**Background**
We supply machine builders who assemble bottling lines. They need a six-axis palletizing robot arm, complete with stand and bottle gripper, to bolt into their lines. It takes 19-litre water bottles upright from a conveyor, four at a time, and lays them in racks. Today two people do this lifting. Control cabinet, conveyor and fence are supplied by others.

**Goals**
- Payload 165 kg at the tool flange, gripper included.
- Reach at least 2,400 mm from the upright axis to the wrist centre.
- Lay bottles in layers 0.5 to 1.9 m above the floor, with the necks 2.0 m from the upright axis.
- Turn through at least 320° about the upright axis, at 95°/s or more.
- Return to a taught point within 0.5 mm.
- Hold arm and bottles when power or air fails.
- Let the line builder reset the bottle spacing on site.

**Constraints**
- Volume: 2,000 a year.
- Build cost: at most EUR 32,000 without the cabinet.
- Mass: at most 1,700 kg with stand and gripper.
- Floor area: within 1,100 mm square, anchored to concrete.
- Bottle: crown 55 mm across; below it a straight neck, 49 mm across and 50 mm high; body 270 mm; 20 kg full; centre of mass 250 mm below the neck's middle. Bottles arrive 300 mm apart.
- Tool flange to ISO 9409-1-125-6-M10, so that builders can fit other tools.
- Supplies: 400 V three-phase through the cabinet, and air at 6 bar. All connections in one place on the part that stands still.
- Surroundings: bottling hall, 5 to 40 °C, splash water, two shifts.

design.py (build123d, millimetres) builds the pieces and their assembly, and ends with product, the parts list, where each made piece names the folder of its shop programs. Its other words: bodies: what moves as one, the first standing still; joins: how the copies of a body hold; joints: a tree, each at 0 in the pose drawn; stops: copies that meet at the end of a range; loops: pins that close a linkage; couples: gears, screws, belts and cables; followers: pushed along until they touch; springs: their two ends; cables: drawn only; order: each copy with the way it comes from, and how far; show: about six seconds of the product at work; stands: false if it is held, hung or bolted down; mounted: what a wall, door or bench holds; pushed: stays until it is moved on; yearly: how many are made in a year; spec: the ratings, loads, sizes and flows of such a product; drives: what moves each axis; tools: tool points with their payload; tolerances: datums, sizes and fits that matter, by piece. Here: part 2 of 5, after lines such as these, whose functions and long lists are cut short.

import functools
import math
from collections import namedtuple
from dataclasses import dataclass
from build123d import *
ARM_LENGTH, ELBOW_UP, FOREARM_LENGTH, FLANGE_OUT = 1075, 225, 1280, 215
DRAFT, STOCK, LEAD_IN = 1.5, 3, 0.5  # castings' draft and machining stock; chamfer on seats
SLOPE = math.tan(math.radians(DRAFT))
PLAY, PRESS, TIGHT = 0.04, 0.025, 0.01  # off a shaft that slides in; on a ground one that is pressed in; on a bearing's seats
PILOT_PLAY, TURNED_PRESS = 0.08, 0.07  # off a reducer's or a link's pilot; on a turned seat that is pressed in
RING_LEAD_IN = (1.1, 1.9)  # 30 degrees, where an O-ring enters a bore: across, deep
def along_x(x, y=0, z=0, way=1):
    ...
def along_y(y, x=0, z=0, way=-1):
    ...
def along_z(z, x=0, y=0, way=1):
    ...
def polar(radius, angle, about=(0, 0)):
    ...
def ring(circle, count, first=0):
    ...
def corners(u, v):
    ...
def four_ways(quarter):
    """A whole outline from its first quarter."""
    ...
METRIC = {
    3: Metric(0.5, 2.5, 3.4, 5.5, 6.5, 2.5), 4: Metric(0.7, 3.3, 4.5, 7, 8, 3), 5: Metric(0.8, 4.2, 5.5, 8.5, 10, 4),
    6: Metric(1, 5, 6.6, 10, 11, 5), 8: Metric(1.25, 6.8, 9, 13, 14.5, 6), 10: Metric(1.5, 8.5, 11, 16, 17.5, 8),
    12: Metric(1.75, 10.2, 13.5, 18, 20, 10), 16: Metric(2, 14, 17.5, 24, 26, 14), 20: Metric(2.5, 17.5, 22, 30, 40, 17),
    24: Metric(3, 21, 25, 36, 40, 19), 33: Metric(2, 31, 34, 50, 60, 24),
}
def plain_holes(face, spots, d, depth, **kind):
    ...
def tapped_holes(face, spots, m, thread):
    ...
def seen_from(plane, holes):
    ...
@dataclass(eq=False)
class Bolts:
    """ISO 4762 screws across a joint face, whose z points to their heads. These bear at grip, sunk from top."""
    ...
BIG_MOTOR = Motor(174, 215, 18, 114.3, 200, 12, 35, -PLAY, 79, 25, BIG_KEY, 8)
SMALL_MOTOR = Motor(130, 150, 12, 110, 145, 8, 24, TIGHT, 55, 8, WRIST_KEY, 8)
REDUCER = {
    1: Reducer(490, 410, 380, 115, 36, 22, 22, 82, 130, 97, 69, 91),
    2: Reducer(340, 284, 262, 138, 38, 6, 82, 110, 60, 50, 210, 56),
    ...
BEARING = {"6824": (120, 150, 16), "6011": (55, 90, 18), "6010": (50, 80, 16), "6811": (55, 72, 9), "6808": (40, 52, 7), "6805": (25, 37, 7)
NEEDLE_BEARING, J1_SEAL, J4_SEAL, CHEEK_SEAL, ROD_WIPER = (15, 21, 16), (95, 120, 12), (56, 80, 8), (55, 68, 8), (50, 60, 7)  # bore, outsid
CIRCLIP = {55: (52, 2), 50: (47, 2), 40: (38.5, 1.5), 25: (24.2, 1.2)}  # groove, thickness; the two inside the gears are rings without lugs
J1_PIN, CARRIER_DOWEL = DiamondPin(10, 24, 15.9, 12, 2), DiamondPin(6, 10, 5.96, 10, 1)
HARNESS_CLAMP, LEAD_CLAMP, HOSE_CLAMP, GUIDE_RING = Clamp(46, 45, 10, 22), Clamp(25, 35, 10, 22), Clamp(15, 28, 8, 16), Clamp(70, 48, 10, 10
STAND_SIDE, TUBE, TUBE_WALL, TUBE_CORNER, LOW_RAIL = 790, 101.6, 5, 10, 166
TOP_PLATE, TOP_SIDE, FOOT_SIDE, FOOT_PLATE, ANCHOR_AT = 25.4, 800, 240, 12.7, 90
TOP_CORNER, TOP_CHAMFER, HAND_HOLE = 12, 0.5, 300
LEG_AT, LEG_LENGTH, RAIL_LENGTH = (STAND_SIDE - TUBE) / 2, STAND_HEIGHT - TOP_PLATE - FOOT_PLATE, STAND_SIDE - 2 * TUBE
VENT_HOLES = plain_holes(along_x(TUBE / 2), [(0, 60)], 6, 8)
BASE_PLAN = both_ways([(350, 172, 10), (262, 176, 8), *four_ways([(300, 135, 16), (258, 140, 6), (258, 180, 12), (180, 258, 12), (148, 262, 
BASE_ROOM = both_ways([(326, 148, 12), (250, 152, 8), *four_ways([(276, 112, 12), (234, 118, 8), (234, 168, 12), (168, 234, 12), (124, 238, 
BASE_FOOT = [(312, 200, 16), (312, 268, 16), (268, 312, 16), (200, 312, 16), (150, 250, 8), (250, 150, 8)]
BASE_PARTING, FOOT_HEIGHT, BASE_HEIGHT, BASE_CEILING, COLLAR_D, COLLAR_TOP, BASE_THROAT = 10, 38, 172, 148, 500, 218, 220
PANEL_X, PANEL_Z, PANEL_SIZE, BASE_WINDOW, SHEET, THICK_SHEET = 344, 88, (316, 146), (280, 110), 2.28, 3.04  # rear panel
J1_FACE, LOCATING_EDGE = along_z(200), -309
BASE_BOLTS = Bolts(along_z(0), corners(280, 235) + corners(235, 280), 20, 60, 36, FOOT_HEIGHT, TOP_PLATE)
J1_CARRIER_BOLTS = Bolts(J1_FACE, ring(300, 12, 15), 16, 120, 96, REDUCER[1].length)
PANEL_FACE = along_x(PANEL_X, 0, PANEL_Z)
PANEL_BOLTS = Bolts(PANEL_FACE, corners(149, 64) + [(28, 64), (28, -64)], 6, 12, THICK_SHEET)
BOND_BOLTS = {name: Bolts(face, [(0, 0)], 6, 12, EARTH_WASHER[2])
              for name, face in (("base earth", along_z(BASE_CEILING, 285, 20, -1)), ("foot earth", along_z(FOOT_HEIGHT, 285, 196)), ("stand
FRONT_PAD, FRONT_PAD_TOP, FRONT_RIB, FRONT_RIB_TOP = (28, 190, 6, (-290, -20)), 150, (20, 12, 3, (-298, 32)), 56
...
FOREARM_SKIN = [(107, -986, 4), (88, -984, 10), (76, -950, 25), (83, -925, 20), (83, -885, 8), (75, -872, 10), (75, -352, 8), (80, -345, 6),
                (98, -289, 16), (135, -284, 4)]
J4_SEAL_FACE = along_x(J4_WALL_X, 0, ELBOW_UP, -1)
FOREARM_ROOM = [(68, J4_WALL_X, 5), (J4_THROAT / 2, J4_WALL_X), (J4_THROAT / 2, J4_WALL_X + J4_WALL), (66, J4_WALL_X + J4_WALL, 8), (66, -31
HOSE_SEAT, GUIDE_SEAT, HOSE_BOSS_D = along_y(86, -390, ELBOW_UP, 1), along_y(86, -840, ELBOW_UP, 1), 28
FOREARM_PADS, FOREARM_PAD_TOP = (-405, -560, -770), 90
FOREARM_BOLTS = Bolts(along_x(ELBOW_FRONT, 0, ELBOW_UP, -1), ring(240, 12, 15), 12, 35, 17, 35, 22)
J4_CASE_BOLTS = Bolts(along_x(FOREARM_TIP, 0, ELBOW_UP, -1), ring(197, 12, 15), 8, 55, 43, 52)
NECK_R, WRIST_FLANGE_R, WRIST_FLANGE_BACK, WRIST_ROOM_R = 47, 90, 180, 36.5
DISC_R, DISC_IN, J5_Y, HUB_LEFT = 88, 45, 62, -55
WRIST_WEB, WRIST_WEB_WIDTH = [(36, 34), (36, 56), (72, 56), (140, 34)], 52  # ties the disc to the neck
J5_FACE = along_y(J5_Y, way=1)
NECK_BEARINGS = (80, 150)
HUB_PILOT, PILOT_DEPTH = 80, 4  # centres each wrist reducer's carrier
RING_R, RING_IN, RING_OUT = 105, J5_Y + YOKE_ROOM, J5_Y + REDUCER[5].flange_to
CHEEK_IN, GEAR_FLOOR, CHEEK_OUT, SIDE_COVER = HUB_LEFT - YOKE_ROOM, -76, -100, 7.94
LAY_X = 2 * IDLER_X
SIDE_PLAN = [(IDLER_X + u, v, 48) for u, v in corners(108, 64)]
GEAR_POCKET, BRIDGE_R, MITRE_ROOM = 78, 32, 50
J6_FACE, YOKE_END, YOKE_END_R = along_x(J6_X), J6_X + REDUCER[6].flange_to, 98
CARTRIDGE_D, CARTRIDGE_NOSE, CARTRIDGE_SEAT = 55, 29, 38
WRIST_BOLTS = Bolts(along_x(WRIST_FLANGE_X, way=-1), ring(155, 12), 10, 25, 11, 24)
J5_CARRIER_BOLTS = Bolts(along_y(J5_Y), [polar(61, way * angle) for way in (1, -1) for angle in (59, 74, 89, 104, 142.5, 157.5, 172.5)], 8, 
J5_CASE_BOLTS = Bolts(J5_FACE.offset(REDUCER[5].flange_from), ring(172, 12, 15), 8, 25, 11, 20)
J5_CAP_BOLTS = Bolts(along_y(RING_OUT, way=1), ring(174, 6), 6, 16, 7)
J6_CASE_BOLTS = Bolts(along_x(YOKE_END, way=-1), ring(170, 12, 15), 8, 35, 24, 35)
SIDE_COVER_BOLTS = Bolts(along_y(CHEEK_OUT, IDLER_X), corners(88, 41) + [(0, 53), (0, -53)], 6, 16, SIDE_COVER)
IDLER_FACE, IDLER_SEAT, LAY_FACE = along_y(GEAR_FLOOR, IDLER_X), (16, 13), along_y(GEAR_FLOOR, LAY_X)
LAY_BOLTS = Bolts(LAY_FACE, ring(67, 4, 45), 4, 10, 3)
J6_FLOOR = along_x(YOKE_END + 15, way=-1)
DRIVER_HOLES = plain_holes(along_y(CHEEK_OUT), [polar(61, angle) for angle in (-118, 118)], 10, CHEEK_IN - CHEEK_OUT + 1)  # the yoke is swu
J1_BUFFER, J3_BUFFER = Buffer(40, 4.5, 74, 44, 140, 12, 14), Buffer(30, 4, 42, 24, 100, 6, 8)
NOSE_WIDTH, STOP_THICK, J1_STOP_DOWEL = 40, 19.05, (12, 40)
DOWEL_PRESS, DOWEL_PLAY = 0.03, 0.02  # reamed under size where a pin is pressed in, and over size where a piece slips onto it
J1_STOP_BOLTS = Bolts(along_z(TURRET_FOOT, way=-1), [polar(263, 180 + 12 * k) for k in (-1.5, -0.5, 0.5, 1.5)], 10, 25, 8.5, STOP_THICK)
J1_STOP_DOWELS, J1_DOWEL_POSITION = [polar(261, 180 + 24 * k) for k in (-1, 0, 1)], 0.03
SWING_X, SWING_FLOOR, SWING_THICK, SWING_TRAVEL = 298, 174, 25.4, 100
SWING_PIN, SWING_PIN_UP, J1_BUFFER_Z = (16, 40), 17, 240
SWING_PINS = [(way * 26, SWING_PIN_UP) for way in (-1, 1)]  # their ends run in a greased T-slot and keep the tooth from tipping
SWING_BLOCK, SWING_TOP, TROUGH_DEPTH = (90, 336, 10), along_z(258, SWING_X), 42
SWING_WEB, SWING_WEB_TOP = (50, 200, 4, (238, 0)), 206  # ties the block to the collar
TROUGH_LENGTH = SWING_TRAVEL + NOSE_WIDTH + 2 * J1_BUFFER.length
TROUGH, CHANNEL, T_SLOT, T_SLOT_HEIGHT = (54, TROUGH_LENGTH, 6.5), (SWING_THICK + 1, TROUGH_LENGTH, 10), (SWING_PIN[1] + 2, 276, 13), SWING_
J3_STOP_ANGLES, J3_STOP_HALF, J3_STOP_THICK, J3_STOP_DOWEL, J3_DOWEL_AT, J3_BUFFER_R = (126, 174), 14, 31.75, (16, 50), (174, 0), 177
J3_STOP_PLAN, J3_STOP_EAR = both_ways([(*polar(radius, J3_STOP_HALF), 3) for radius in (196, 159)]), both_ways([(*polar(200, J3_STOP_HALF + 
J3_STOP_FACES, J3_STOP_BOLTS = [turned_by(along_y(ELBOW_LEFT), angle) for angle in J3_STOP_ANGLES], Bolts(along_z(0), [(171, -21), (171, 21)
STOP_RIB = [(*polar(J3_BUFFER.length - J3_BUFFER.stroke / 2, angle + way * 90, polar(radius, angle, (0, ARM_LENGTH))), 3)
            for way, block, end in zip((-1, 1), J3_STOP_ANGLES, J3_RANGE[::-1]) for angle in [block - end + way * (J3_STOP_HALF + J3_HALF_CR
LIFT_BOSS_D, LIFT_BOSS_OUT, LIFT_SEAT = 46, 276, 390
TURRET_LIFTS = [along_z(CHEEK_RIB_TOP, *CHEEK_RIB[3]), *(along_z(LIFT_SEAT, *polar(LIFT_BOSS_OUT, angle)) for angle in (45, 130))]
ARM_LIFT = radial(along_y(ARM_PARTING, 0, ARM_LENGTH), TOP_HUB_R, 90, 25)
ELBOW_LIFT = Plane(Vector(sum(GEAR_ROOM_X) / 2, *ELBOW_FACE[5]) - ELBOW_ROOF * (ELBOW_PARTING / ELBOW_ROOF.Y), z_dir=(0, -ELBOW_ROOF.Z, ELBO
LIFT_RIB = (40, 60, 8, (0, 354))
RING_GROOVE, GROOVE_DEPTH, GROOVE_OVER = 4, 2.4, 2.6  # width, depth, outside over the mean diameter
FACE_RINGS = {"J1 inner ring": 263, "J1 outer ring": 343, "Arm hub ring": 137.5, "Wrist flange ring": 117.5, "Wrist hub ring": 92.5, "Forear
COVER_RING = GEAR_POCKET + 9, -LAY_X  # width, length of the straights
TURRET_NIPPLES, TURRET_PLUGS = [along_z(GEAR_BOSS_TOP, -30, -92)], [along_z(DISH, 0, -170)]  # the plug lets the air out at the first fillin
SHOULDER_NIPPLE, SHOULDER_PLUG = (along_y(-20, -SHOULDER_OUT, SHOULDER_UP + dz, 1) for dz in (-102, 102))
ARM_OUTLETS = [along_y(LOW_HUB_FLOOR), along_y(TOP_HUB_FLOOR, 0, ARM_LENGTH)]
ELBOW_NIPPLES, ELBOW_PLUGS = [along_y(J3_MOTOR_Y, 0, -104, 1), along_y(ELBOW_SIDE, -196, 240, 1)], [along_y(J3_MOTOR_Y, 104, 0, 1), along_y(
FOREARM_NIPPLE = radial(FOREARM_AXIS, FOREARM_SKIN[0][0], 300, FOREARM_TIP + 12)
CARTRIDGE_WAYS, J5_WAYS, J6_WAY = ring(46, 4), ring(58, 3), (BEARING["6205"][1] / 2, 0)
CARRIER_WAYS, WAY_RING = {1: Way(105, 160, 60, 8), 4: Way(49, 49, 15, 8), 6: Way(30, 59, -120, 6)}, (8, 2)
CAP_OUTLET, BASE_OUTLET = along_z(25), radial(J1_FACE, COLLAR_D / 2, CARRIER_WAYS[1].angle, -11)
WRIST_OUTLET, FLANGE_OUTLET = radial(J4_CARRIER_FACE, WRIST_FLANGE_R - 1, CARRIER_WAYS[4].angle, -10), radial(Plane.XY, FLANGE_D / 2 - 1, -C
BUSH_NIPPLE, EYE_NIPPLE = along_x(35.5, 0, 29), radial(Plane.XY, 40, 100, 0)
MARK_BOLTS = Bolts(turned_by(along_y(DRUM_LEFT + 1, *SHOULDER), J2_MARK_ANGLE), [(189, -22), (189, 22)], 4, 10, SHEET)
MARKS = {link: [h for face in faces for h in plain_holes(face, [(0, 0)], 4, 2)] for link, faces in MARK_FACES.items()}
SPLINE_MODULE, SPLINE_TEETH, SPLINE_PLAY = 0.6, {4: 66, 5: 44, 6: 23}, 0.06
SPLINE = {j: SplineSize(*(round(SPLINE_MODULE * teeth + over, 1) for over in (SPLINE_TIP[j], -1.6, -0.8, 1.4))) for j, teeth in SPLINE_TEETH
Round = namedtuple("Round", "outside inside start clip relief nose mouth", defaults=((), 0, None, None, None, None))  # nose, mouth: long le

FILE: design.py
TRUNNION_PIN = Round([(PIN_D - PLAY, CAN_BOSS + 0.3 - TRUNNION_SEAT), (50 - PLAY, 0), (PIN_HEAD_D, PIN_HEAD)], start=CAN_BOSS - TRUNNION_BUSH + 1 - TRUNNION_SEAT)
# The rod runs in the bush's head, clear of the press fit; under that lies the grease.
ROD_BUSH = Round([(80, 0), (CAN_PLATE_BORE + TURNED_PRESS, 20), (2 * BUSH_NIPPLE.origin.X, 44)], [(ROD_D + PLAY, -6), (54, 44 - ROD_WIPER[2]), (ROD_WIPER[1], 44)], -66)
SPRING_SEAT = Round([(249, 0), (138, 8)], [(34, 0), (ROD_D, 8)], -SEAT_THICK)


# ================================================================ Features
def outline(points):
    """A polygon; a third number rounds that corner."""
    turn = sum(a[0] * b[1] - a[1] * b[0] for a, b in zip(points, [*points[1:], points[0]]))
    with BuildSketch(mode=Mode.PRIVATE) as sketch:
        Polygon(*[p[:2] for p in (points if turn > 0 else points[::-1])], align=None)
        for u, v, radius in (p for p in points if len(p) > 2):
            fillet(sketch.vertices().sort_by_distance((u, v, 0))[0], radius)
    return sketch.face()


def oblong(width, height, radius=0, at=(0, 0)):
    return outline([(at[0] + u, at[1] + v, radius)[: 3 if radius else 2] for u, v in corners(width / 2, height / 2)])


def disc(d, at=(0, 0)):
    return Face(Wire.make_circle(d / 2, along_z(0, *at)))


def slot(length, width, at=(0, 0), angle=0):
    with BuildSketch(mode=Mode.PRIVATE) as sketch:
        with Locations(at):
            SlotOverall(length, width, rotation=angle)
    return sketch.face()


def polygon(across, sides):
    return outline(ring(across / math.cos(math.pi / sides), sides, 180 / sides))


def pad(shape, plane, start, end, mode=Mode.ADD, taper=0):
    """Extrudes a sketch from start to end along the plane's z."""
    if not taper:
        return extrude(plane.offset(min(start, end)) * shape, abs(end - start), mode=mode)
    with BuildPart(mode=Mode.PRIVATE) as prism:
        extrude(shape, abs(end - start))
        draft(prism.faces().sort_by(Axis.Z)[1:-1], Plane.XY, taper)
    return add(plane.offset(start) * (prism.part if end > start else prism.part.mirror(Plane.XY)), mode=mode)


def pocket(shape, plane, start, end, taper=0):
    return pad(shape, plane, start, end, Mode.SUBTRACT, taper)


def spin(profile, plane=Plane.XY, mode=Mode.ADD):
    """Revolves (radius, z) points about the plane's z."""
    section = Plane(plane.origin, x_dir=plane.x_dir, z_dir=-plane.y_dir) * outline(profile)
    return revolve(section, Axis(plane.origin, plane.z_dir), mode=mode)


def sleeve(outside, inside, start, end, plane=Plane.XY, mode=Mode.ADD):
    return spin([(inside / 2, start), (outside / 2, start), (outside / 2, end), (inside / 2, end)], plane, mode)


def seat(face, d, depth, lead_in=(LEAD_IN, LEAD_IN)):
    """A bored seat under a face, with its lead-in."""
    spin([(0, -depth), (d / 2, -depth), (d / 2, -lead_in[1]), (d / 2 + lead_in[0], 0), (0, 0)], face, Mode.SUBTRACT)


def track(width, straight=0):
    return slot(width + straight, width) if straight else disc(width)


def ring_groove(face, mean, straight=0):
    """The ring lies against the groove's outer wall."""
    pocket(Face(track(mean + GROOVE_OVER, straight).outer_wire(), [track(mean + GROOVE_OVER - 2 * RING_GROOVE, straight).outer_wire()]), face, 0, -GROOVE_DEPTH)


@functools.cache
def drill_shape(d, depth, tap, tap_depth, flat):
    point = 0 if flat else d / 2 / math.tan(math.radians(59))
    mouth = [(tap / 2, 0), (tap / 2, tap_depth), (d / 2, tap_depth)] if tap else [(d / 2, 0)]
    return Solid.revolve(Plane.XZ * outline([(0, 0), *mouth, (d / 2, depth), (0, depth + point)]), 360, Axis.Z)


def drill(holes):
    add([Plane(h.at, z_dir=h.along).location * drill_shape(*h[2:7]) for h in holes], mode=Mode.SUBTRACT)


def moved_to(plane, holes):
    return [h._replace(at=plane.from_local_coords(h.at), along=plane.from_local_coords(h.along) - plane.origin) for h in holes]


def stepped(steps, start, side):
    """(radius, z) along turned steps, with a lead-in on each edge that stands out. side: 1 outside, -1 in a bore."""
    points = []
    for k, (d, end) in enumerate(steps):
        r = d / 2
        before, after = (side * (d - steps[n][0]) > 4 * LEAD_IN if 0 <= n < len(steps) else True for n in (k - 1, k + 1))
        points += [(r - side * LEAD_IN, start), (r, start + LEAD_IN)] if before else [(r, start)]
        points += [(r, end - LEAD_IN), (r - side * LEAD_IN, end)] if after else [(r, end)]
        start = end
    return points


def contours(piece):
    """The outer and the inner contour of a turned piece, both with z rising."""
    end = piece.outside[-1][1]
    inner = stepped(piece.inside, piece.start, -1) if piece.inside else [(0, piece.start), (0, end)]
    if piece.inside and piece.inside[-1][1] < end:
        d, floor = piece.inside[-1]
        inner[-2:] = [(d / 2, floor), (0, floor), (0, end)]
    outer = stepped(piece.outside, piece.start, 1)
    if piece.nose:
        outer[-2:] = [(outer[-2][0], end - piece.nose[1]), (outer[-2][0] - piece.nose[0], end)]
    if piece.mouth:
        inner[:2] = [(inner[1][0] + piece.mouth[0], piece.start), (inner[1][0], piece.start + piece.mouth[1])]
    return outer, inner


def clip_groove(piece):
    """Bottom diameter, start and end of the circlip's groove."""
    bottom, thick = CIRCLIP[round(piece.outside[-1][0])]
    return bottom, piece.clip, piece.clip + thick + 0.1


def turn(piece, shape=None):
    outer, inner = shape or contours(piece)
    spin(outer + inner[::-1])
    if piece.clip:
        sleeve(piece.outside[-1][0] + 2, *clip_groove(piece), mode=Mode.SUBTRACT)
    if piece.relief:
        sleeve(piece.outside[-1][0] + 2, *piece.relief, mode=Mode.SUBTRACT)


def keyway_top(bore, key):
    return bore / 2 + key.height - key.sunk + 0.2


def keyway(bore, key, start, end):
    pocket(oblong(keyway_top(bore, key), key.width, at=(keyway_top(bore, key) / 2, 0)), Plane.XY, start, end)


def key_floor(shaft, key, middle):
    return Plane((shaft / 2 - key.sunk, 0, middle), x_dir=(0, 0, 1), z_dir=(1, 0, 0))


def key_seat(shaft, key, middle):
    pocket(slot(key.length, key.width - PRESS), key_floor(shaft, key, middle), 0, key.height)


def fitted_key(shaft, key, middle):
    pad(slot(key.length, key.width - PLAY), key_floor(shaft, key, middle), 0, key.height)


def gap_angle(module, teeth, backlash, r):
    """Half the angle of an involute tooth gap at a radius; 20 degrees."""
    pitch, angle = module * teeth / 2, math.radians(20)
    roll = math.acos(min(pitch * math.cos(angle) / r, 1))
    return math.degrees((math.pi * module / 2 + backlash) / (2 * pitch) + math.tan(roll) - roll - math.tan(angle) + angle)


def flank(module, teeth, backlash, count=5):
    """One side of the tooth gap that lies on +x, from the root to past the tip."""
    pitch = module * teeth / 2
    base, root, tip = pitch * math.cos(math.radians(20)), pitch - 1.25 * module, pitch + 1.15 * module
    first = max(base, root)

    def point(r):
        return polar(r, gap_angle(module, teeth, backlash, r))

    return [point(root)] * (root < base), [point(first + (tip - first) * (k / (count - 1)) ** 1.5) for k in range(count)]


def spline_section(j, inside, outside, play=0):
    """The outline of a splined shaft, or of the hole for one, between two diameters; a tooth stands on +x."""
    teeth = SPLINE_TEETH[j]
    side = [(r, gap_angle(SPLINE_MODULE, teeth, play, r)) for r in (inside / 2, (0.6 * inside + 0.4 * outside) / 2, outside / 2)]
    return [polar(r, 360 * (k + 0.5) / teeth + way * angle) for k in range(teeth) for way in (-1, 1) for r, angle in side[::way]]


def spline_bore(j):
    return spline_section(j, SPLINE[j].minor, SPLINE[j].major)


def tooth_gap(module, teeth, backlash):
    foot, curve = flank(module, teeth, backlash)
    other = lambda points: [(u, -v) for u, v in points]
    with BuildSketch(mode=Mode.PRIVATE) as sketch:
        with BuildLine():
            Spline(*curve)
            Spline(*other(curve))
            Polyline(curve[0], *foot, *other(foot), other(curve)[0])
            Polyline(curve[-1], (curve[-1][0] + module, 0), other(curve)[-1])
        make_face()
    return sketch.face()


def hob(gear, backlash=None):
    """Cuts the teeth; one stands on +x."""
    gap = Solid.extrude(Pos(0, 0, gear.start) * tooth_gap(gear.module, gear.teeth, backlash or BACKLASH * gear.module), (0, 0, gear.end - gear.start))
    with PolarLocations(0, gear.teeth, 180 / gear.teeth):
        add(gap, mode=Mode.SUBTRACT)


def mitre_point(gear, height, share=1):
    """(radius, z) at a height over the pitch cone, whose apex is the origin; share is 1 at the heel."""
    pitch, rise = gear.module * gear.teeth / 2, height * math.sqrt(0.5)
    return (pitch + rise) * share, (pitch - rise) * share


def mitre_toe(gear):
    return 1 - gear.face / (gear.module * gear.teeth * math.sqrt(0.5))


def mitre_front(gear):
    return math.ceil(mitre_point(gear, -1.25 * gear.module, mitre_toe(gear))[1])


def mitre_contours(gear, hub):
    pitch_d, front, toe = gear.module * gear.teeth, mitre_front(gear), mitre_toe(gear)
    toe_tip, back = mitre_point(gear, gear.module, toe), hub.outside[0][0] / 2
    behind = [p for p in stepped(hub.outside, 0, 1)[2:] if p[1] > pitch_d - back or p[1] == pitch_d - back and p[0] < back - LEAD_IN]
    return [toe_tip, mitre_point(gear, gear.module), (back, pitch_d - back), *behind], [(toe_tip[0] - 0.6, toe_tip[1]), (pitch_d * toe - front - 0.6, front), *stepped(hub.inside, front, -1)]


def mitre_gear(gear, hub):
    """Turns the blank and cuts the teeth, whose form is that of a spur gear on the back cone; one stands on +x."""
    turn(hub, mitre_contours(gear, hub))
    heel = Plane((0, 0, gear.module * gear.teeth), x_dir=(1, 0, -1), z_dir=(1, 0, 1)) * tooth_gap(gear.module, gear.teeth * math.sqrt(2), MITRE_BACKLASH)
    gap = Solid.make_loft([heel.outer_wire().transform_geometry(Matrix([[s, 0, 0, 0], [0, s, 0, 0], [0, 0, s, 0]])) for s in (mitre_toe(gear) - 0.08, 1.03)], True)
    with PolarLocations(0, gear.teeth, 180 / gear.teeth):
        add(gap, mode=Mode.SUBTRACT)


def fold(path, thick, width, radius):
    """A strip bent along a path of (x, z) points, which its middle follows half a thickness higher; radius is the inner one."""
    with BuildSketch(Plane.XZ, mode=Mode.PRIVATE) as side:
        with BuildLine():
            FilletPolyline(*[(u, v + thick / 2) for u, v in path], radius=radius + thick / 2)
        trace(line_width=thick)
    extrude(side.sketch, width / 2, both=True, dir=(0, 1, 0))


def ridge(low, high, middle, reach):
    """A band from low to high in v that narrows by the draft both ways from the parting at u = middle."""
    lean = reach * SLOPE
    return outline([(middle, low - lean), (middle + reach, low), (middle + reach, high), (middle, high + lean), (middle - reach, high), (middle - reach, low)])


def ports(nipples, plugs, wall, thread=18):
    return [h for faces, m in ((nipples, 10), (plugs, 12)) for f in faces for h in plain_holes(f, [(0, 0)], METRIC[m].tap_drill, wall, tap=m, tap_depth=thread)]


def stud_hole(face, m):
    return tapped_holes(face, [(0, 0)], m, 1.5 * m + 3)


def eyebolt_hole(face, m):
    return tapped_holes(face, [(0, 0)], m, 1.5 * m + 6)


def outlet_way(j, face, outlet):
    """Two drillings, from where the grease leaves a carrier's face to the outlet plug."""
    way, plug = CARRIER_WAYS[j], face.to_local_coords(outlet.origin)
    return ports([outlet.offset(2)], [], round(math.hypot(plug.X, plug.Y)) + 2 - way.outlet, 13) + plain_holes(face, [polar(way.outlet, way.angle)], way.d, round(-plug.Z))


# ================================================================ Castings: each as poured, then machined
TOOLING_D = 8  # holes by which the castings are screwed to the machine table
BASE_TOOLING = plain_holes(along_z(COLLAR_TOP), ring(406, 4, 45), TOOLING_D, 72)
BASE_HOLES = BASE_BOLTS.clear() + J1_CARRIER_BOLTS.tapped() + PANEL_BOLTS.tapped() + stud_hole(HARNESS_SEATS[0], 10)
BASE_HOLES += BOND_BOLTS["base earth"].tapped() + BOND_BOLTS["foot earth"].tapped()
BASE_HOLES += [h for way in (1, -1) for h in tapped_holes(along_y(way * SWING_BLOCK[1] / 2, SWING_X, J1_BUFFER_Z, way), [(0, 0)], J1_BUFFER.m, (SWING_BLOCK[1] - TROUGH_LENGTH) / 2 + 4)]
BASE_WAYS = outlet_way(1, J1_FACE, BASE_OUTLET) + plain_holes(along_x(SWING_X + SWING_BLOCK[0] / 2), [(SWING_TRAVEL / 2 + u, SWING_FLOOR + v) for u, v in SWING_PINS], SWING_PIN[0] + 1, 26)


@functools.cache
def base_skin():
    with BuildPart() as skin:
        pad(outline(BASE_PLAN), Plane.XY, BASE_PARTING, BASE_HEIGHT, taper=DRAFT)
        fillet(skin.edges().group_by(Axis.Z)[-1], 5)
        recess, floor = REDUCER[1].carrier / 2 - STOCK, J1_FACE.origin.Z + STOCK
        spin([(0, BASE_CEILING), (COLLAR_D / 2 + 14, BASE_CEILING), (COLLAR_D / 2 + 14, BASE_HEIGHT + 1), (COLLAR_D / 2 + 2, BASE_HEIGHT + 6, 8), (COLLAR_D / 2, COLLAR_TOP, 22), (recess, COLLAR_TOP), (recess - 1, floor), (0, floor)])
        for angle in range(0, 360, 90):
            for height in (FOOT_HEIGHT, -STOCK):
                pad(Rot(0, 0, angle) * outline(BASE_FOOT), Plane.XY, BASE_PARTING, height, taper=DRAFT)
        pad(oblong(*FRONT_PAD), Plane.XY, BASE_PARTING, FRONT_PAD_TOP, taper=DRAFT)
        pad(oblong(*FRONT_RIB), Plane.XY, BASE_PARTING, FRONT_RIB_TOP, taper=DRAFT)
        for angle in (0, 180):
            pad(Rot(0, 0, angle) * oblong(*COLLAR_RIB), Plane.XY, BASE_HEIGHT - 4, COLLAR_RIB_TOP, taper=DRAFT)
        pad(oblong(*SWING_WEB), Plane.XY, BASE_HEIGHT - 4, SWING_WEB_TOP, taper=DRAFT)
        top = SWING_TOP.origin.Z
        pad(oblong(*SWING_BLOCK), SWING_TOP, BASE_HEIGHT - 6 - top, 0, taper=DRAFT)
        pocket(oblong(TROUGH[0] - 4, TROUGH_LENGTH - 4, 8), SWING_TOP, 0, 2 - TROUGH_DEPTH, DRAFT)
        pocket(oblong(CHANNEL[0] - 4, TROUGH_LENGTH - 8, 9), SWING_TOP, 2 - TROUGH_DEPTH, SWING_FLOOR + 2 - top, DRAFT)
    return skin.part


@functools.cache
def base_core():
    with BuildPart() as core:
        pad(outline(BASE_ROOM), Plane.XY, BASE_PARTING, BASE_CEILING, taper=DRAFT)
        pad(outline(BASE_ROOM), Plane.XY, BASE_PARTING, -50, taper=DRAFT)
        spin([(0, 100), (215, 100), (215, BASE_CEILING + 14, 8), (BASE_THROAT / 2, BASE_CEILING + 14, 6), (BASE_THROAT / 2 - 4, 260), (0, 260)])
        pad(oblong(*BASE_WINDOW, 8), PANEL_FACE, -40, 30)
    return core.part


def make_base():
    with BuildPart() as base:
        add(base_skin())
        add(base_core(), mode=Mode.SUBTRACT)
        pocket(oblong(700, 700), Plane.XY, 0, -10)
        seat(along_z(COLLAR_TOP), REDUCER[1].carrier, COLLAR_TOP - J1_FACE.origin.Z)
        pocket(oblong(380, 200), PANEL_FACE, 0, 12)
        pocket(oblong(700, 100), along_x(LOCATING_EDGE), 0, -5)
        pocket(oblong(*TROUGH), SWING_TOP, 0, -TROUGH_DEPTH)
        pocket(oblong(*CHANNEL), SWING_TOP, 0, SWING_FLOOR - SWING_TOP.origin.Z)
        pocket(oblong(*T_SLOT), along_z(SWING_FLOOR + SWING_PIN_UP, SWING_X), -T_SLOT_HEIGHT / 2, T_SLOT_HEIGHT / 2)
        drill(BASE_HOLES + BASE_TOOLING + MARKS["base"])
        drill(BASE_WAYS)
    return base.part


TURRET_HOLES = (J1_CASE_BOLTS.clear() + J2_CASE_BOLTS.tapped() + MOTOR_BOLTS[1].tapped() + MOTOR_BOLTS[2].tapped() + J1_STOP_BOLTS.tapped() + GUARD_BOLTS.tapped()
                + [h for face in TRUNNION_FACES for h in moved_to(face, PIN_BOLTS.tapped())] + [h for face in (*BUMPER_FACES, HARNESS_SEATS[1], LEAD_SEAT) for h in stud_hole(face, 10)] + MARK_BOLTS.tapped()
                + plain_holes(along_z(DISH), [J1_PIN_AT], J1_PIN.d, DISH - TURRET_FOOT + 2, ream=True)
                + plain_holes(J1_STOP_BOLTS.face, J1_STOP_DOWELS, J1_STOP_DOWEL[0] - DOWEL_PRESS, 23, ream=True) + [h for face in TURRET_LIFTS for h in eyebolt_hole(face, 20)]
                + ports(TURRET_NIPPLES + [SHOULDER_NIPPLE], TURRET_PLUGS + [SHOULDER_PLUG], 48, 22))
TURRET_TOOLING = plain_holes(along_z(TURRET_PARTING), [(450, BALANCER_Y - 110), (450, BALANCER_Y + 110)], TOOLING_D, 30)
CHEEK_TOOLING = [h for face in TRUNNION_FACES for h in plain_holes(Plane((450, face.origin.Y, 430), z_dir=face.z_dir).offset(12), [(0, 0)], TOOLING_D, CHEEK_THICK + 2)]
SHOULDER_TOOLING = plain_holes(J2_CASE_BOLTS.face.offset(STOCK), J2_CASE_BOLTS.spots[2::5], TOOLING_D, 58)
CHEEK_MIDDLES = [BALANCER_Y + way * (CHEEK_GAP + CHEEK_THICK / 2) for way in (-1, 1)]
J1_BEARING_FACE, DECK_FLAT = along_z(J1_BEARING_Z - 1, way=-1), (30, 90, 10, (CHEEK[-1][0] + 12, BALANCER_Y))  # where the gate is cut off
MOTOR_PAD, J2_PAD_D, GUARD_SEAT = (190, 180, 24, (0, 3)), 250, (70, GUARD_WIDTH + 24)

@functools.cache
def turret_skin():
    side, drum = along_y(0), along_y(0, *SHOULDER, way=1)
    with BuildPart() as cheeks:
        for middle in CHEEK_MIDDLES:
            half, lean = CHEEK_THICK / 2, 400 * SLOPE
            pad(outline([(middle - half, TURRET_PARTING), (middle + half, TURRET_PARTING), (middle + half - lean, TURRET_PARTING + 400), (middle - half + lean, TURRET_PARTING + 400)]), along_x(0), -50, 600)
        pad(outline(CHEEK), side, -100, 400, Mode.INTERSECT)
        pocket(outline([(-60, TURRET_PARTING), (100, TURRET_PARTING), (300, 760), (-60, 760)]), side, -100, 100)
    with BuildPart() as bosses:
        for face in TURRET_LIFTS[1:]:
            pad(disc(LIFT_BOSS_D), face, DISH - 2 - LIFT_SEAT, STOCK, taper=DRAFT)
        spin([(0, DISH - 4), (270, DISH - 4), (292, GEAR_BOSS_TOP), (0, GEAR_BOSS_TOP)], mode=Mode.INTERSECT)
    with BuildPart() as skin:
        left, right = CHEEK_MIDDLES[0] - CHEEK_THICK / 2, CHEEK_MIDDLES[1] + CHEEK_THICK / 2
        pad(outline([(CHEEK[0][0], left), (CHEEK[-1][0], left), (CHEEK[-1][0], right), (CHEEK[0][0], right)]), Plane.XY, TURRET_PARTING, DECK_BOTTOM, taper=DRAFT)
        pocket(disc(560), Plane.XY, DISH, RIM_TOP)
        spin(TABLE)
        add([Rot(0, 0, angle) * pad(outline(SCALLOP), side, -SCALLOP_WIDTH / 2, SCALLOP_WIDTH / 2, Mode.PRIVATE) for angle in SCALLOP_ANGLES], mode=Mode.SUBTRACT)
        pad(oblong(190, CHEEK_THICK + 4, at=(190, CHEEK_MIDDLES[1])), Plane.XY, DISH - 2, TURRET_PARTING, taper=DRAFT)
        add([cheeks.part, bosses.part])
        pad(oblong(*MOTOR_PAD), J1_MOTOR_FACE, DISH - 2 - J1_MOTOR_FACE.origin.Z, STOCK, taper=DRAFT)
        pad(outline(NECK), side, 4 - DRUM_RIGHT, -DRUM_LEFT - 4)
        pad(outline(BUMPER_LUG), side, -BUMPER_Y - 36, -BUMPER_Y + 33)
        pad(outline(REAR_LUG), side, -BUMPER_Y - 28, -BUMPER_Y + 28)
        pad(oblong(*CHEEK_RIB), Plane.XY, TURRET_PARTING, CHEEK_RIB_TOP, taper=CHEEK_RIB_DRAFT)
        pad(outline(BUTTRESS), side, 60, -BUTTRESS_LEFT)
        for shape in BUTTRESS_POCKETS:
            pocket(outline(shape), side, -DRUM_LEFT - 10, -BUTTRESS_LEFT)
        spin([(0, DRUM_LEFT - STOCK), (174, DRUM_LEFT - STOCK), (178, DRUM_LEFT + 1), (DRUM_R, DRUM_LEFT + 1, 8), (DRUM_R, DRUM_RIGHT, 14), (0, DRUM_RIGHT)], drum)
        motor = J2_MOTOR_FACE.origin.Y + STOCK
        spin([(0, -125), (139, -125), (139, -60), (112, -60), (108, -48, 5), (54, -48), (54, motor), (J2_PAD_D / 2, motor), (J2_PAD_D / 2 + 6, -38, 6), (176, -38, 12), (180, 70), (0, 70)], drum, Mode.SUBTRACT)
        pocket(outline(NECK_POCKET), side, -DRUM_RIGHT, 58)
    return skin.part


@functools.cache
def turret_core():
    with BuildPart() as core:
        spin(TABLE_ROOM)
        spin([(0, -94), (56, -94), (56, -86), (70, -80, 4), (70, -32, 8), (54, -28), (52, 40), (0, 40)], J1_MOTOR_FACE)
    return core.part


def make_turret():
    with BuildPart() as turret:
        add(turret_skin())
        add(turret_core(), mode=Mode.SUBTRACT)
        under = along_z(TURRET_FOOT, way=-1)
        pocket(disc(580), under, 0, 10)
        seat(under, REDUCER[1].body, 35, RING_LEAD_IN)
        seat(J1_BEARING_FACE, *J1_BEARING_SEAT)
        pocket(oblong(*DECK_FLAT), Plane.XY, DECK_BOTTOM, TURRET_PARTING)
        seat(along_z(GEAR_BOSS_TOP), J1_SEAL[1], J1_SEAL[2])
        pocket(oblong(*MOTOR_PAD), J1_MOTOR_FACE, 0, 5)
        seat(J1_MOTOR_FACE, BIG_MOTOR.spigot, 8)
        pocket(disc(360), J2_CASE_BOLTS.face, 0, 5)
        seat(J2_CASE_BOLTS.face, REDUCER[2].body, 29, RING_LEAD_IN)
        pocket(disc(J2_PAD_D + 10), J2_MOTOR_FACE, 0, 5)
        seat(J2_MOTOR_FACE, BIG_MOTOR.spigot, 8)
        for face in TRUNNION_FACES:
            pocket(disc(PIN_HEAD_D + 4), face, 0, 12)
            seat(face, 50, 36)
        pocket(oblong(*GUARD_SEAT, 10), GUARD_BOLTS.face, 0, 10)
        for face in TURRET_LIFTS[1:]:
            pocket(disc(LIFT_BOSS_D + 4), face, 0, 10)
        drill(TURRET_HOLES + MARKS["turret"])
        drill(TURRET_TOOLING + CHEEK_TOOLING + SHOULDER_TOOLING)
    return turret.part


HUB_BOLTS = [J2_OUTER_BOLTS, J2_INNER_BOLTS, J3_OUTER_BOLTS, J3_INNER_BOLTS]
ARM_HOLES = ([h for bolts in HUB_BOLTS for h in bolts.clear()]
             + [h for bolts in (ARM_COVER_BOLTS, ARM_EARTH_BOLT, SPARE_BOLTS, *CLAMP_BOLTS) for h in bolts.tapped()] + HUB_SPARE_HOLE + eyebolt_hole(ARM_LIFT, 12)
             + ports(ARM_OUTLETS, [], 52) + moved_to(ROD_PIN_FACE, PIN_BOLTS.tapped()))
ARM_HUBS = [(along_y(0, way=1), LOW_HUB_R, LOW_HUB_IN, LOW_HUB_OUT, LOW_HUB_FLOOR, J2_Y, REDUCER[2], DRUM_R + 6, 0, ARM_WALL),
            (along_y(0, 0, ARM_LENGTH, 1), TOP_HUB_R, TOP_HUB_IN, TOP_HUB_OUT, TOP_HUB_FLOOR, J3_Y, REDUCER[3], 204, TOP_RELIEF_CORNER, TOP_RELIEF_WALL)]
ARM_GATE = LOW_HUB_R + 2  # pad of the gate


def even(rows, count=28):
    """Rows at even steps, on curves that pass through the given ones and never overshoot them."""
    rates = [[(v - u) / (b[0] - a[0]) for u, v in zip(a, b)] for a, b in zip(rows, rows[1:])]
    slopes = [rates[0], *([2 * p * q / (p + q) if p * q > 0 else 0 for p, q in zip(a, b)] for a, b in zip(rates, rates[1:])), rates[-1]]
    for i in range(count):
        z = rows[0][0] + (rows[-1][0] - rows[0][0]) * i / (count - 1)
        k = max(n for n, row in enumerate(rows[:-1]) if row[0] <= z)
        h = rows[k + 1][0] - rows[k][0]
        t = (z - rows[k][0]) / h
        yield [(1 + 2 * t) * (1 - t) ** 2 * a + t * (1 - t) ** 2 * h * p + t * t * (3 - 2 * t) * b + t * t * (t - 1) * h * q for a, b, p, q in zip(rows[k], rows[k + 1], slopes[k], slopes[k + 1])]


def arm_section(z, half, outer, inner, wall=0):
    half, outer, inner, radius = half - wall, outer + wall, inner - wall, ARM_CORNER - wall / 2
    if wall:
        return along_z(z) * oblong(2 * half - 4, inner - outer, radius, (0, (inner + outer) / 2))
    side = [(half - (ARM_PARTING - outer) * SLOPE, outer, radius), (half, ARM_PARTING), (half - (inner - ARM_PARTING) * SLOPE, inner, radius)]
    return along_z(z) * outline(side + [(-p[0], *p[1:]) for p in side[::-1]])


@functools.cache
def arm_skin():
    side = along_y(0)
    with BuildPart() as groove:
        pad(outline(GROOVE), along_x(0), -60, 60)
        pad(oblong(GROOVE_WIDTH, 2 * ARM_LENGTH), side, 275, 350, Mode.INTERSECT, -2 * DRAFT)
    with BuildPart() as skin:
        loft([arm_section(*row) for row in even(ARM_ROWS)])
        lug = pad(outline([polar(190, LUG_ANGLE), (*polar(268, LUG_ANGLE), 8), (*polar(272, LUG_ANGLE - 16), 40), (*polar(270, LUG_BACK), 8), polar(170, LUG_BACK)]), side, -LUG_RIGHT, 175, Mode.PRIVATE)
        add(lug.fillet(6, lug.edges().filter_by(Plane.XZ)))
        pad(oblong(*ARM_PAD[:2], 14, (0, ARM_PAD[2])), side, 300, -ARM_PAD_Y, taper=DRAFT)
        pad(oblong(228, 132, 12, (0, 795)), side, 230, 164, taper=DRAFT)
        for at in SPARE_PADS:
            pad(oblong(*SPARE_PAD, at), side, -ARM_PAD_Y, -SPARE_PAD_Y, taper=DRAFT)
        for at in ARM_BOSSES:
            pad(disc(ARM_BOSS_D, at), side, -ARM_PARTING, -SPARE_PAD_Y, taper=DRAFT)
        for way in (-1, 1):
            pad(oblong(44, 16, at=(0, 8 - ARM_GATE)), along_y(ARM_PARTING), 0, 13 * way, taper=DRAFT)
        for height in FLANK_PAD_SIDES:
            pad(oblong(*FLANK_PAD), along_y(ARM_PARTING), 0, height, taper=DRAFT)
        tangent = math.degrees(math.acos((LOW_HUB_R - 6 - EAR_R) / EAR_OUT))
        tip = EAR_OUT + EAR_R / math.cos(math.radians(tangent))
        ear = outline([polar(LOW_HUB_R - 6, -tangent), (tip, 0, EAR_R), polar(LOW_HUB_R - 6, tangent)])
        pad(ear, side, 1 - LOW_HUB_IN, -BALANCER_Y - FORK_GAP / 2)
        pad(ear, side, -BALANCER_Y + FORK_GAP / 2, -EAR_FACE - 4)
        pad(disc(PIN_HEAD_D + 2), ROD_PIN_FACE, -6, 2)
        for axis, radius, inner, outer, floor, carrier, reducer, sweep_r, corner, _ in ARM_HUBS:
            spin([(0, outer), (radius - (ARM_PARTING - outer) * SLOPE, outer, 10), (radius, ARM_PARTING), (radius - (inner + 30 - ARM_PARTING) * SLOPE, inner + 30), (0, inner + 30)], axis)
            spin([(0, floor), (130, floor, 5), (142, outer - 1), (175, outer - 30), (0, outer - 30)], axis, Mode.SUBTRACT)
            room, pilot = reducer.body / 2 + 4, reducer.carrier / 2 - STOCK
            spin([(0, carrier - 6), (56, carrier - 6), (60, carrier + STOCK), (pilot, carrier + STOCK), (pilot + 1, carrier + PILOT_DEPTH), (room, carrier + PILOT_DEPTH), (room + 3, inner),
                  (sweep_r, inner, corner)[: 3 if corner else 2], (sweep_r + 4, inner + 130), (0, inner + 130)], axis, Mode.SUBTRACT)
        add(groove.part, mode=Mode.SUBTRACT)
        pad(outline(STOP_RIB), side, -TOP_HUB_IN, STOCK - ELBOW_LEFT, taper=DRAFT)
        outside, inside, height = HUB_RING
        spin([(inside / 2, 0), (outside / 2, 0), (outside / 2 - 2, height, 2), (inside / 2 + 2, height, 2)], along_y(LOW_HUB_FLOOR))
    return skin.part


@functools.cache
def arm_core():
    with BuildPart() as core:
        loft([arm_section(*row, ARM_WALL) for row in even(ARM_ROWS[:-1])])
        for axis, radius, inner, *_, sweep_r, _, wall in ARM_HUBS:
            spin([(0, -400), (radius - 6, -400), (radius - 6, inner - wall), (sweep_r + wall + 2, inner - wall), (sweep_r + wall + 2, 0), (0, 0)], axis, Mode.SUBTRACT)
        pocket(outline([(-84, -345), (-80, -316, 6), (-52, -316, 6), (-49, -271, 12), (49, -271, 12), (52, -316, 6), (80, -316, 6), (84, -345)]), Plane.XY, 0, ARM_LENGTH)
        for z in ARM_WINDOWS:
            pad(disc(ARM_WINDOW_D), along_y(0, 0, z, 1), -200, -30, taper=DRAFT)
    return core.part


def make_upper_arm():
    with BuildPart() as arm:
        add(arm_skin())
        add(arm_core(), mode=Mode.SUBTRACT)
        for face, reducer in ((J2_CARRIER_FACE, REDUCER[2]), (J3_CARRIER_FACE, REDUCER[3])):
            seat(face.offset(PILOT_DEPTH), reducer.carrier, PILOT_DEPTH)
        pocket(disc(PIN_HEAD_D + 8), ROD_PIN_FACE, 0, 5)
        drill(ARM_HOLES + ROD_PIN_HOLE + MARKS["arm"])
    return arm.part


ROD_PIN_HOLE = plain_holes(ROD_PIN_FACE, [(0, 0)], PIN_D, LOW_HUB_IN - EAR_FACE + 2, ream=True)
CAN_BOSS_FACES = [along_y(way * CAN_BOSS, way=way) for way in (-1, 1)]


@functools.cache
def can_skin():
    with BuildPart() as flange:
        pad(outline(four_ways([(145, 96, 20), (96, 144, 20)])[:2] + [(0, 147)] + four_ways([(145, 96, 20), (96, 144, 20)])[2:6] + [(0, -147)] + four_ways([(145, 96, 20), (96, 144, 20)])[6:]), Plane.XY, 300, 400)
        pad(ridge(CAN_MOUTH - CAN_FLANGE, CAN_MOUTH + 2, 0, 150), along_y(0), -160, 160, Mode.INTERSECT)
    with BuildPart() as skin:
        spin([(0, CAN_BACK - 12), (CAN_R, CAN_BACK, 22), (CAN_R, CAN_MOUTH - 5), (0, CAN_MOUTH - 5)], Plane.XY.rotated((0, 0, 90)))
        add(flange.part)
        for face in CAN_BOSS_FACES:
            spin([(0, -30), (52, -30), (38, 2), (0, 5)], face)
    return skin.part


@functools.cache
def can_core():
    inside = CAN_R - CAN_WALL
    with BuildPart() as core:
        spin([(0, CAN_BACK - 90), (CAN_VENT / 2, CAN_BACK - 80), (CAN_VENT / 2, CAN_BACK + 3), (inside, CAN_BACK + 9, 14), (inside, CAN_MOUTH + 80), (0, CAN_MOUTH + 100)], Plane.XY.rotated((0, 0, 90)))
    return core.part


def make_balancer_can():
    with BuildPart() as can:
        add(can_skin())
        add(can_core(), mode=Mode.SUBTRACT)
        pocket(oblong(320, 320), CAN_BOLTS.face, 0, 12)
        for face in CAN_BOSS_FACES:
            pocket(disc(100), face, 0, 8)
            seat(face, BUSH_D, TRUNNION_BUSH)
        drill(CAN_BOLTS.tapped())
    return can.part


J3_CASE_BOLTS = Bolts(along_y(ELBOW_LEFT), ring(284, 16, 11.25), 10, 35, 19, 30)
ELBOW_HOLES = ([h for bolts in (J3_CASE_BOLTS, FOREARM_BOLTS, TOOL_PANEL_BOLTS, ELBOW_COVER_BOLTS, BRACKET_BOLTS, *(MOTOR_BOLTS[j] for j in (3, 4, 5, 6))) for h in bolts.tapped()]
               + ports(ELBOW_NIPPLES, ELBOW_PLUGS, 32) + stud_hole(HARNESS_SEATS[2], 10) + eyebolt_hole(ELBOW_LIFT, 16) + ELBOW_SPARE_HOLE
               + [h for face in J3_STOP_FACES for h in moved_to(face, J3_STOP_BOLTS.tapped()) + plain_holes(face, [J3_DOWEL_AT], J3_STOP_DOWEL[0] - DOWEL_PRESS, J3_STOP_DOWEL[1] / 2 + 2, ream=True)])
ELBOW_TOOLING = plain_holes(J3_CASE_BOLTS.face.offset(STOCK), [J3_CASE_BOLTS.spots[k] for k in (0, 4, 11)], TOOLING_D, ELBOW_PARTING - ELBOW_LEFT + STOCK)
J6_PAD_TOP = J6_PAD[3][1] + J6_PAD[1] / 2
MOTOR_SEAT = (320, 152, 10, (0, J6_PAD_TOP + 76))  # of the two upper motors, on the gearbox's back
J3_PAD_D = 230


@functools.cache
def elbow_skin():
    boss = along_y(0, way=1)
    with BuildPart() as skin:
        pad(outline(ELBOW_FACE), along_x(0), ELBOW_FRONT - STOCK, ELBOW_BACK + STOCK)
        pad(Pos(0, 1) * oblong(J6_PAD[0], J6_PAD[1] + 2, *J6_PAD[2:]), along_x(0), ELBOW_BACK, J6_PAD_X + STOCK)
        pocket(disc(400), ELBOW_CORNER, 0, 80)
        loft([along_y(ELBOW_PARTING) * outline(ELBOW_WEB), along_y(ELBOW_WEB_Y) * outline(ELBOW_WEB_TOP)])
        spin([(0, J3_MOTOR_Y + STOCK), (J3_PAD_D / 2, J3_MOTOR_Y + STOCK), (J3_PAD_D / 2 + 2, ELBOW_PARTING), (ELBOW_BOSS_R + 3, ELBOW_PARTING), (ELBOW_BOSS_R, ELBOW_LEFT - STOCK), (0, ELBOW_LEFT - STOCK)], boss)
        pad(outline([(-5, 140), (-5, BRACKET_SEAT + 5, 6), (105, BRACKET_SEAT + 5, 6), (125, 100)]), along_y(0), -ELBOW_PARTING, -BRACKET_BOSS_Y, taper=DRAFT)
        for angle in J3_STOP_ANGLES:
            pad(Rot(0, 0, angle) * outline(J3_STOP_EAR), along_y(0), -ELBOW_PARTING, STOCK - ELBOW_LEFT, taper=DRAFT)
        pad(oblong(*WEB_LEDGE), along_y(ELBOW_WEB_Y), 0, 6, taper=DRAFT)
        room = REDUCER[3].body / 2 - STOCK
        spin([(0, ELBOW_LEFT - 10), (room, ELBOW_LEFT - 10), (room - 2, -156), (room - 12, -143, 6), (0, -143)], boss, Mode.SUBTRACT)
    return skin.part


@functools.cache
def elbow_core():
    across = along_x(0)
    with BuildPart() as core:
        pad(outline(GEAR_ROOM), across, *GEAR_ROOM_X)
        pocket(oblong(*LIFT_RIB), across, *GEAR_ROOM_X)
        pocket(disc(400), ELBOW_CORNER, -CORNER_WALL, 80)
        pad(disc(FOREARM_SPIGOT - 2 * STOCK, (0, ELBOW_UP)), across, ELBOW_FRONT - 30, GEAR_ROOM_X[0])
        for j, face in WRIST_MOTOR_FACE.items():
            pad(disc(SMALL_MOTOR.spigot - 2 * STOCK), face, -10 if j == 6 else GEAR_ROOM_X[1] - ELBOW_BACK, 16)
        pad(disc(J6_PINION_WAY), WRIST_MOTOR_FACE[6], GEAR_ROOM_X[1] - J6_PAD_X, 0)
        pad(oblong(*LEAD_ROOM, 14, (0, 4)), across, GEAR_ROOM_X[0], ELBOW_BACK + 16)
        pad(oblong(*TOOL_WINDOW, 12), across, ELBOW_FRONT - 30, GEAR_ROOM_X[0])
        spin([(0, -70), (52, -70), (54, -2), (52, 40), (0, 40)], J3_MOTOR_FACE)
    return core.part


def make_elbow_housing():
    with BuildPart() as elbow:
        add(elbow_skin())
        add(elbow_core(), mode=Mode.SUBTRACT)
        pocket(oblong(400, 900), along_x(ELBOW_FRONT), 0, -15)
        seat(FOREARM_BOLTS.face, FOREARM_SPIGOT, 23)
        ring_groove(FOREARM_BOLTS.face, FACE_RINGS["Forearm ring"])
        seat(REAR_BEARING_FACE, *REAR_BEARING_SEAT)
        pocket(oblong(*MOTOR_SEAT), along_x(0), ELBOW_BACK, J6_PAD_X + STOCK)
        pocket(oblong(J6_PAD[0] + 4, J6_PAD[1] + 4, at=J6_PAD[3]), along_x(J6_PAD_X), 0, STOCK)
        for face in WRIST_MOTOR_FACE.values():
            seat(face, SMALL_MOTOR.spigot, 8)
        pocket(disc(400), J3_CASE_BOLTS.face, 0, 5)
        seat(J3_CASE_BOLTS.face, REDUCER[3].body, 51, RING_LEAD_IN)
        pocket(disc(J3_PAD_D + 6), J3_MOTOR_FACE, 0, 5)
        seat(J3_MOTOR_FACE, BIG_MOTOR.spigot, 8)
        pocket(oblong(130, 124, at=(10, 0)), BRACKET_BOLTS.face, 0, 8)
        drill(ELBOW_HOLES + MARKS["elbow"])
        drill(ELBOW_TOOLING)
    return elbow.part


FOREARM_HOLES = FOREARM_BOLTS.clear() + J4_CASE_BOLTS.tapped() + tapped_holes(along_z(ELBOW_UP + FOREARM_PAD_TOP), [(x + dx, 0) for x in FOREARM_PADS for dx in (-15, 15)], 8, 12)
FOREARM_HOLES += [h for face in KEEPER_FACES for h in moved_to(face, KEEPER_BOLTS.tapped())]
FOREARM_HOLES += ports([FOREARM_NIPPLE], [], 41, 12) + stud_hole(HOSE_SEAT, HOSE_CLAMP.m) + stud_hole(GUIDE_SEAT, GUIDE_RING.m)


@functools.cache
def forearm_skin():
    axis = FOREARM_AXIS.rotated((90, 0, 0))
    with BuildPart() as skin:
        spigot = FOREARM_SPIGOT / 2 + STOCK
        spin([(0, FOREARM_TIP - 9), (FOREARM_SKIN[0][0], FOREARM_TIP - 2), *FOREARM_SKIN, (FOREARM_SKIN[-1][0], ELBOW_FRONT + 2), (spigot, ELBOW_FRONT + 8), (spigot, FOREARM_END + 2), (0, FOREARM_END + 7)], axis)
        for x in FOREARM_PADS:
            for way in (-1, 1):
                pad(oblong(62, 28, 4, (x, ELBOW_UP + FOREARM_PAD_TOP - 12)), along_y(0), 0, way * 22, taper=DRAFT)
        for face in (HOSE_SEAT, GUIDE_SEAT):
            spin([(0, -16), (HOSE_BOSS_D / 2 + 2, -16), (HOSE_BOSS_D / 2, 0, 2), (0, 0)], face)
    return skin.part


@functools.cache
def forearm_core():
    with BuildPart() as core:
        front, rear = FOREARM_ROOM[0][0], FOREARM_ROOM[-1][0]
        spin([(0, FOREARM_TIP - 90), (front, FOREARM_TIP - 80), *FOREARM_ROOM, (rear, FOREARM_END + 70), (0, FOREARM_END + 76)], FOREARM_AXIS.rotated((90, 0, 0)))
    return core.part


def make_forearm():
    with BuildPart() as forearm:
        add(forearm_skin())
        add(forearm_core(), mode=Mode.SUBTRACT)
        pocket(disc(240), J4_CASE_BOLTS.face, 0, 12)
        seat(J4_CASE_BOLTS.face, REDUCER[4].body, 11, RING_LEAD_IN)
        seat(J4_SEAL_FACE, *J4_SEAL[1:])
        spigot = (FOREARM_SPIGOT - PILOT_PLAY) / 2
        spin([(0, FOREARM_END), (spigot - LEAD_IN, FOREARM_END), (spigot, FOREARM_END - LEAD_IN), (spigot, ELBOW_FRONT), (150, ELBOW_FRONT), (150, FOREARM_END + 12), (0, FOREARM_END + 12)], FOREARM_AXIS, Mode.SUBTRACT)
        seat(FOREARM_AXIS.offset(FOREARM_END), BEARING["6011"][1] - TIGHT, FOREARM_END - FOREARM_SEAT)
        for x in FOREARM_PADS:
            pocket(oblong(70, 60, at=(x, 0)), along_z(ELBOW_UP + FOREARM_PAD_TOP), 0, 5)
        drill(FOREARM_HOLES + MARKS["forearm"])
    return forearm.part


WRIST_BODY_HOLES, WRIST_WAY = WRIST_BOLTS.clear() + J5_CARRIER_BOLTS.clear(), outlet_way(4, J4_CARRIER_FACE, WRIST_OUTLET)

@functools.cache
def wrist_skin():
    with BuildPart() as skin:
        spin([(0, 0), (NECK_R - 3, 0), (NECK_R - 3, 50), (NECK_R, 72), (NECK_R, WRIST_FLANGE_BACK - 2, 14), (WRIST_FLANGE_R, WRIST_FLANGE_BACK + 1, 3), (WRIST_FLANGE_R, WRIST_FLANGE_X + 2), (0, WRIST_FLANGE_X + 7)], along_x(0))
        spin([(0, HUB_LEFT - 5), (NECK_R + 1, HUB_LEFT - 2), (NECK_R + 1, DISC_IN - 1, 4), (DISC_R, DISC_IN + 2, 3), (DISC_R, J5_Y + 2), (0, J5_Y + 7)], along_y(0, way=1))
        for way in (1, -1):
            pad(outline(WRIST_WEB), Plane.XY, 0, way * WRIST_WEB_WIDTH / 2, taper=DRAFT)
            fillet(skin.edges(Select.NEW).group_by(Axis.Z, reverse=way > 0)[0], 3)
    return skin.part


@functools.cache
def wrist_core():
    with BuildPart() as core:
        spin([(0, 0), (WRIST_ROOM_R, 0), (WRIST_ROOM_R, WRIST_FLANGE_X + 50), (0, WRIST_FLANGE_X + 56)], along_x(0))
        spin([(0, -32), (WRIST_ROOM_R + 1, -32, 10), (WRIST_ROOM_R + 1, J5_Y + 50), (0, J5_Y + 56)], along_y(0, way=1))
    return core.part


def make_wrist_body():
    with BuildPart() as body:
        add(wrist_skin())
        add(wrist_core(), mode=Mode.SUBTRACT)
        pocket(disc(200), J4_CARRIER_FACE, 0, 10)
        seat(J4_CARRIER_FACE, BEARING["6010"][1] - TIGHT, WRIST_FLANGE_X - NECK_BEARINGS[0])
        pocket(disc(190), J5_FACE, 0, 10)
        seat(J5_FACE, HUB_PILOT, PILOT_DEPTH + 1)
        pocket(disc(110), along_y(HUB_LEFT), 0, 10)
        pocket(disc(MITRE_ROOM), along_y(HUB_LEFT), 0, -26)
        seat(along_y(HUB_LEFT), CARTRIDGE_D - PLAY, -HUB_LEFT - CARTRIDGE_SEAT)
        drill(WRIST_BODY_HOLES + MARKS["wrist"])
        drill(WRIST_WAY)
    return body.part


YOKE_HOLES = (plain_holes(LAY_FACE, [(0, 0)], MITRE_ROOM, 72, flat=True) + plain_holes(J6_FLOOR, [(0, 0)], MITRE_ROOM - 1, 40, flat=True) + DRIVER_HOLES
              + [h for bolts in (J5_CASE_BOLTS, J6_CASE_BOLTS, SIDE_COVER_BOLTS, LAY_BOLTS) for h in bolts.tapped()])
YOKE_WAY = plain_holes(J6_FLOOR, [J6_WAY], 6, 28)
J6_BEARING_SEAT = BEARING["6205"][1] + PLAY / 2, BEARING["6205"][2] + 2  # the outer ring floats
YOKE_WEB = [(-50, 88, 22, 90), (-100, 72, 32, 76), (-146, 52, 36, 72)]  # x, middle y, half thickness, half width


@functools.cache
def yoke_skin():
    axis = along_y(0, way=1)
    with BuildPart() as skin:
        spin([(0, YOKE_END - STOCK), (YOKE_END_R, YOKE_END - STOCK), (YOKE_END_R, -138, 10), (60, -116, 30), (30, LAY_X), (0, LAY_X)], along_x(0))
        loft([along_x(x) * oblong(2 * thick, 2 * wide, 20, (y, 0)) for x, y, thick, wide in YOKE_WEB])
        spin([(0, RING_IN), (RING_R, RING_IN, 11), (RING_R, RING_OUT + STOCK), (0, RING_OUT + STOCK)], axis)
        spin([(0, CHEEK_IN - 5), (BRIDGE_R + 8, CHEEK_IN - 5), (BRIDGE_R, -20, 40), (BRIDGE_R, 38, 14), (0, 38)], along_y(0, LAY_X, way=1))
        pad(outline(SIDE_PLAN), along_y(0), -CHEEK_IN, STOCK - CHEEK_OUT)
        spin([(0, DISC_IN - 5), (DISC_R + 4, DISC_IN - 5), (DISC_R + 4, RING_IN), (REDUCER[5].body / 2 - STOCK, RING_IN), (REDUCER[5].body / 2 - STOCK, 95), (92, 95), (92, 130), (0, 130)], axis, Mode.SUBTRACT)
    return skin.part


def make_wrist_yoke():
    with BuildPart() as yoke:
        add(yoke_skin())
        pocket(disc(230), J5_CAP_BOLTS.face, 0, 10)
        seat(J5_CAP_BOLTS.face, REDUCER[5].outside + 1, REDUCER[5].flange_to - REDUCER[5].flange_from)
        seat(J5_CASE_BOLTS.face, REDUCER[5].body, 28)
        pocket(disc(220), J6_CASE_BOLTS.face, 0, 10)
        seat(J6_CASE_BOLTS.face, REDUCER[6].body, 15, RING_LEAD_IN)
        pocket(oblong(240, 150), SIDE_COVER_BOLTS.face, 0, 10)
        pocket(slot(GEAR_POCKET - LAY_X, GEAR_POCKET), SIDE_COVER_BOLTS.face, 0, CHEEK_OUT - GEAR_FLOOR)
        ring_groove(SIDE_COVER_BOLTS.face, *COVER_RING)
        seat(along_y(GEAR_FLOOR), BEARING["6811"][1] - TIGHT, BEARING["6811"][2])
        pocket(disc(CHEEK_SEAL[1]), along_y(GEAR_FLOOR), 0, GEAR_FLOOR - CHEEK_IN - 1)
        seat(along_y(GEAR_FLOOR + BEARING["6811"][2]), *CHEEK_SEAL[1:])
        seat(LAY_FACE, CARTRIDGE_D, 1 - GEAR_FLOOR - CARTRIDGE_SEAT)
        seat(IDLER_FACE, *IDLER_SEAT)
        seat(J6_FLOOR, *J6_BEARING_SEAT)
        drill(YOKE_HOLES)
        drill(YOKE_WAY + MARKS["yoke"])
    return yoke.part


# ================================================================ Stand
def square_tube(length):
    with BuildPart() as tube:
        with BuildSketch():
            RectangleRounded(TUBE, TUBE, TUBE_CORNER)
            RectangleRounded(TUBE - 2 * TUBE_WALL, TUBE - 2 * TUBE_WALL, TUBE_CORNER - TUBE_WALL, mode=Mode.SUBTRACT)
        extrude(amount=length)
        drill(VENT_HOLES)
    return tube.part


def make_stand_leg():
    return square_tube(LEG_LENGTH)


def make_stand_rail():
    return square_tube(RAIL_LENGTH)


def plate(shape, thick, cutouts=(), holes=()):
    """A flat piece on z = 0: its outline, what is cut out with it, and what is drilled afterwards."""
    with BuildPart() as piece:
        with BuildSketch():
            add(shape)
            for cutout in cutouts:
                add(cutout, mode=Mode.SUBTRACT)
        extrude(amount=thick)
        if holes:
            drill(holes)
    return piece.part


def screw_holes(bolts):
    return [disc(METRIC[bolts.m].clear, at) for at in bolts.spots]


STAND_TOP_HOLES = seen_from(along_z(-TOP_PLATE), BASE_BOLTS.tapped() + BOND_BOLTS["stand earth"].tapped())


def make_stand_top():
    with BuildPart() as top:
        pad(oblong(TOP_SIDE, TOP_SIDE, TOP_CORNER), Plane.XY, 0, TOP_PLATE)
        pocket(disc(HAND_HOLE), Plane.XY, 0, TOP_PLATE)
        chamfer(top.edges().filter_by(Plane.XY), TOP_CHAMFER)
        drill(STAND_TOP_HOLES)
    return top.part


def make_stand_foot():
    return plate(oblong(FOOT_SIDE, FOOT_SIDE, 12), FOOT_PLATE, [disc(22, at) for at in corners(ANCHOR_AT, ANCHOR_AT)])
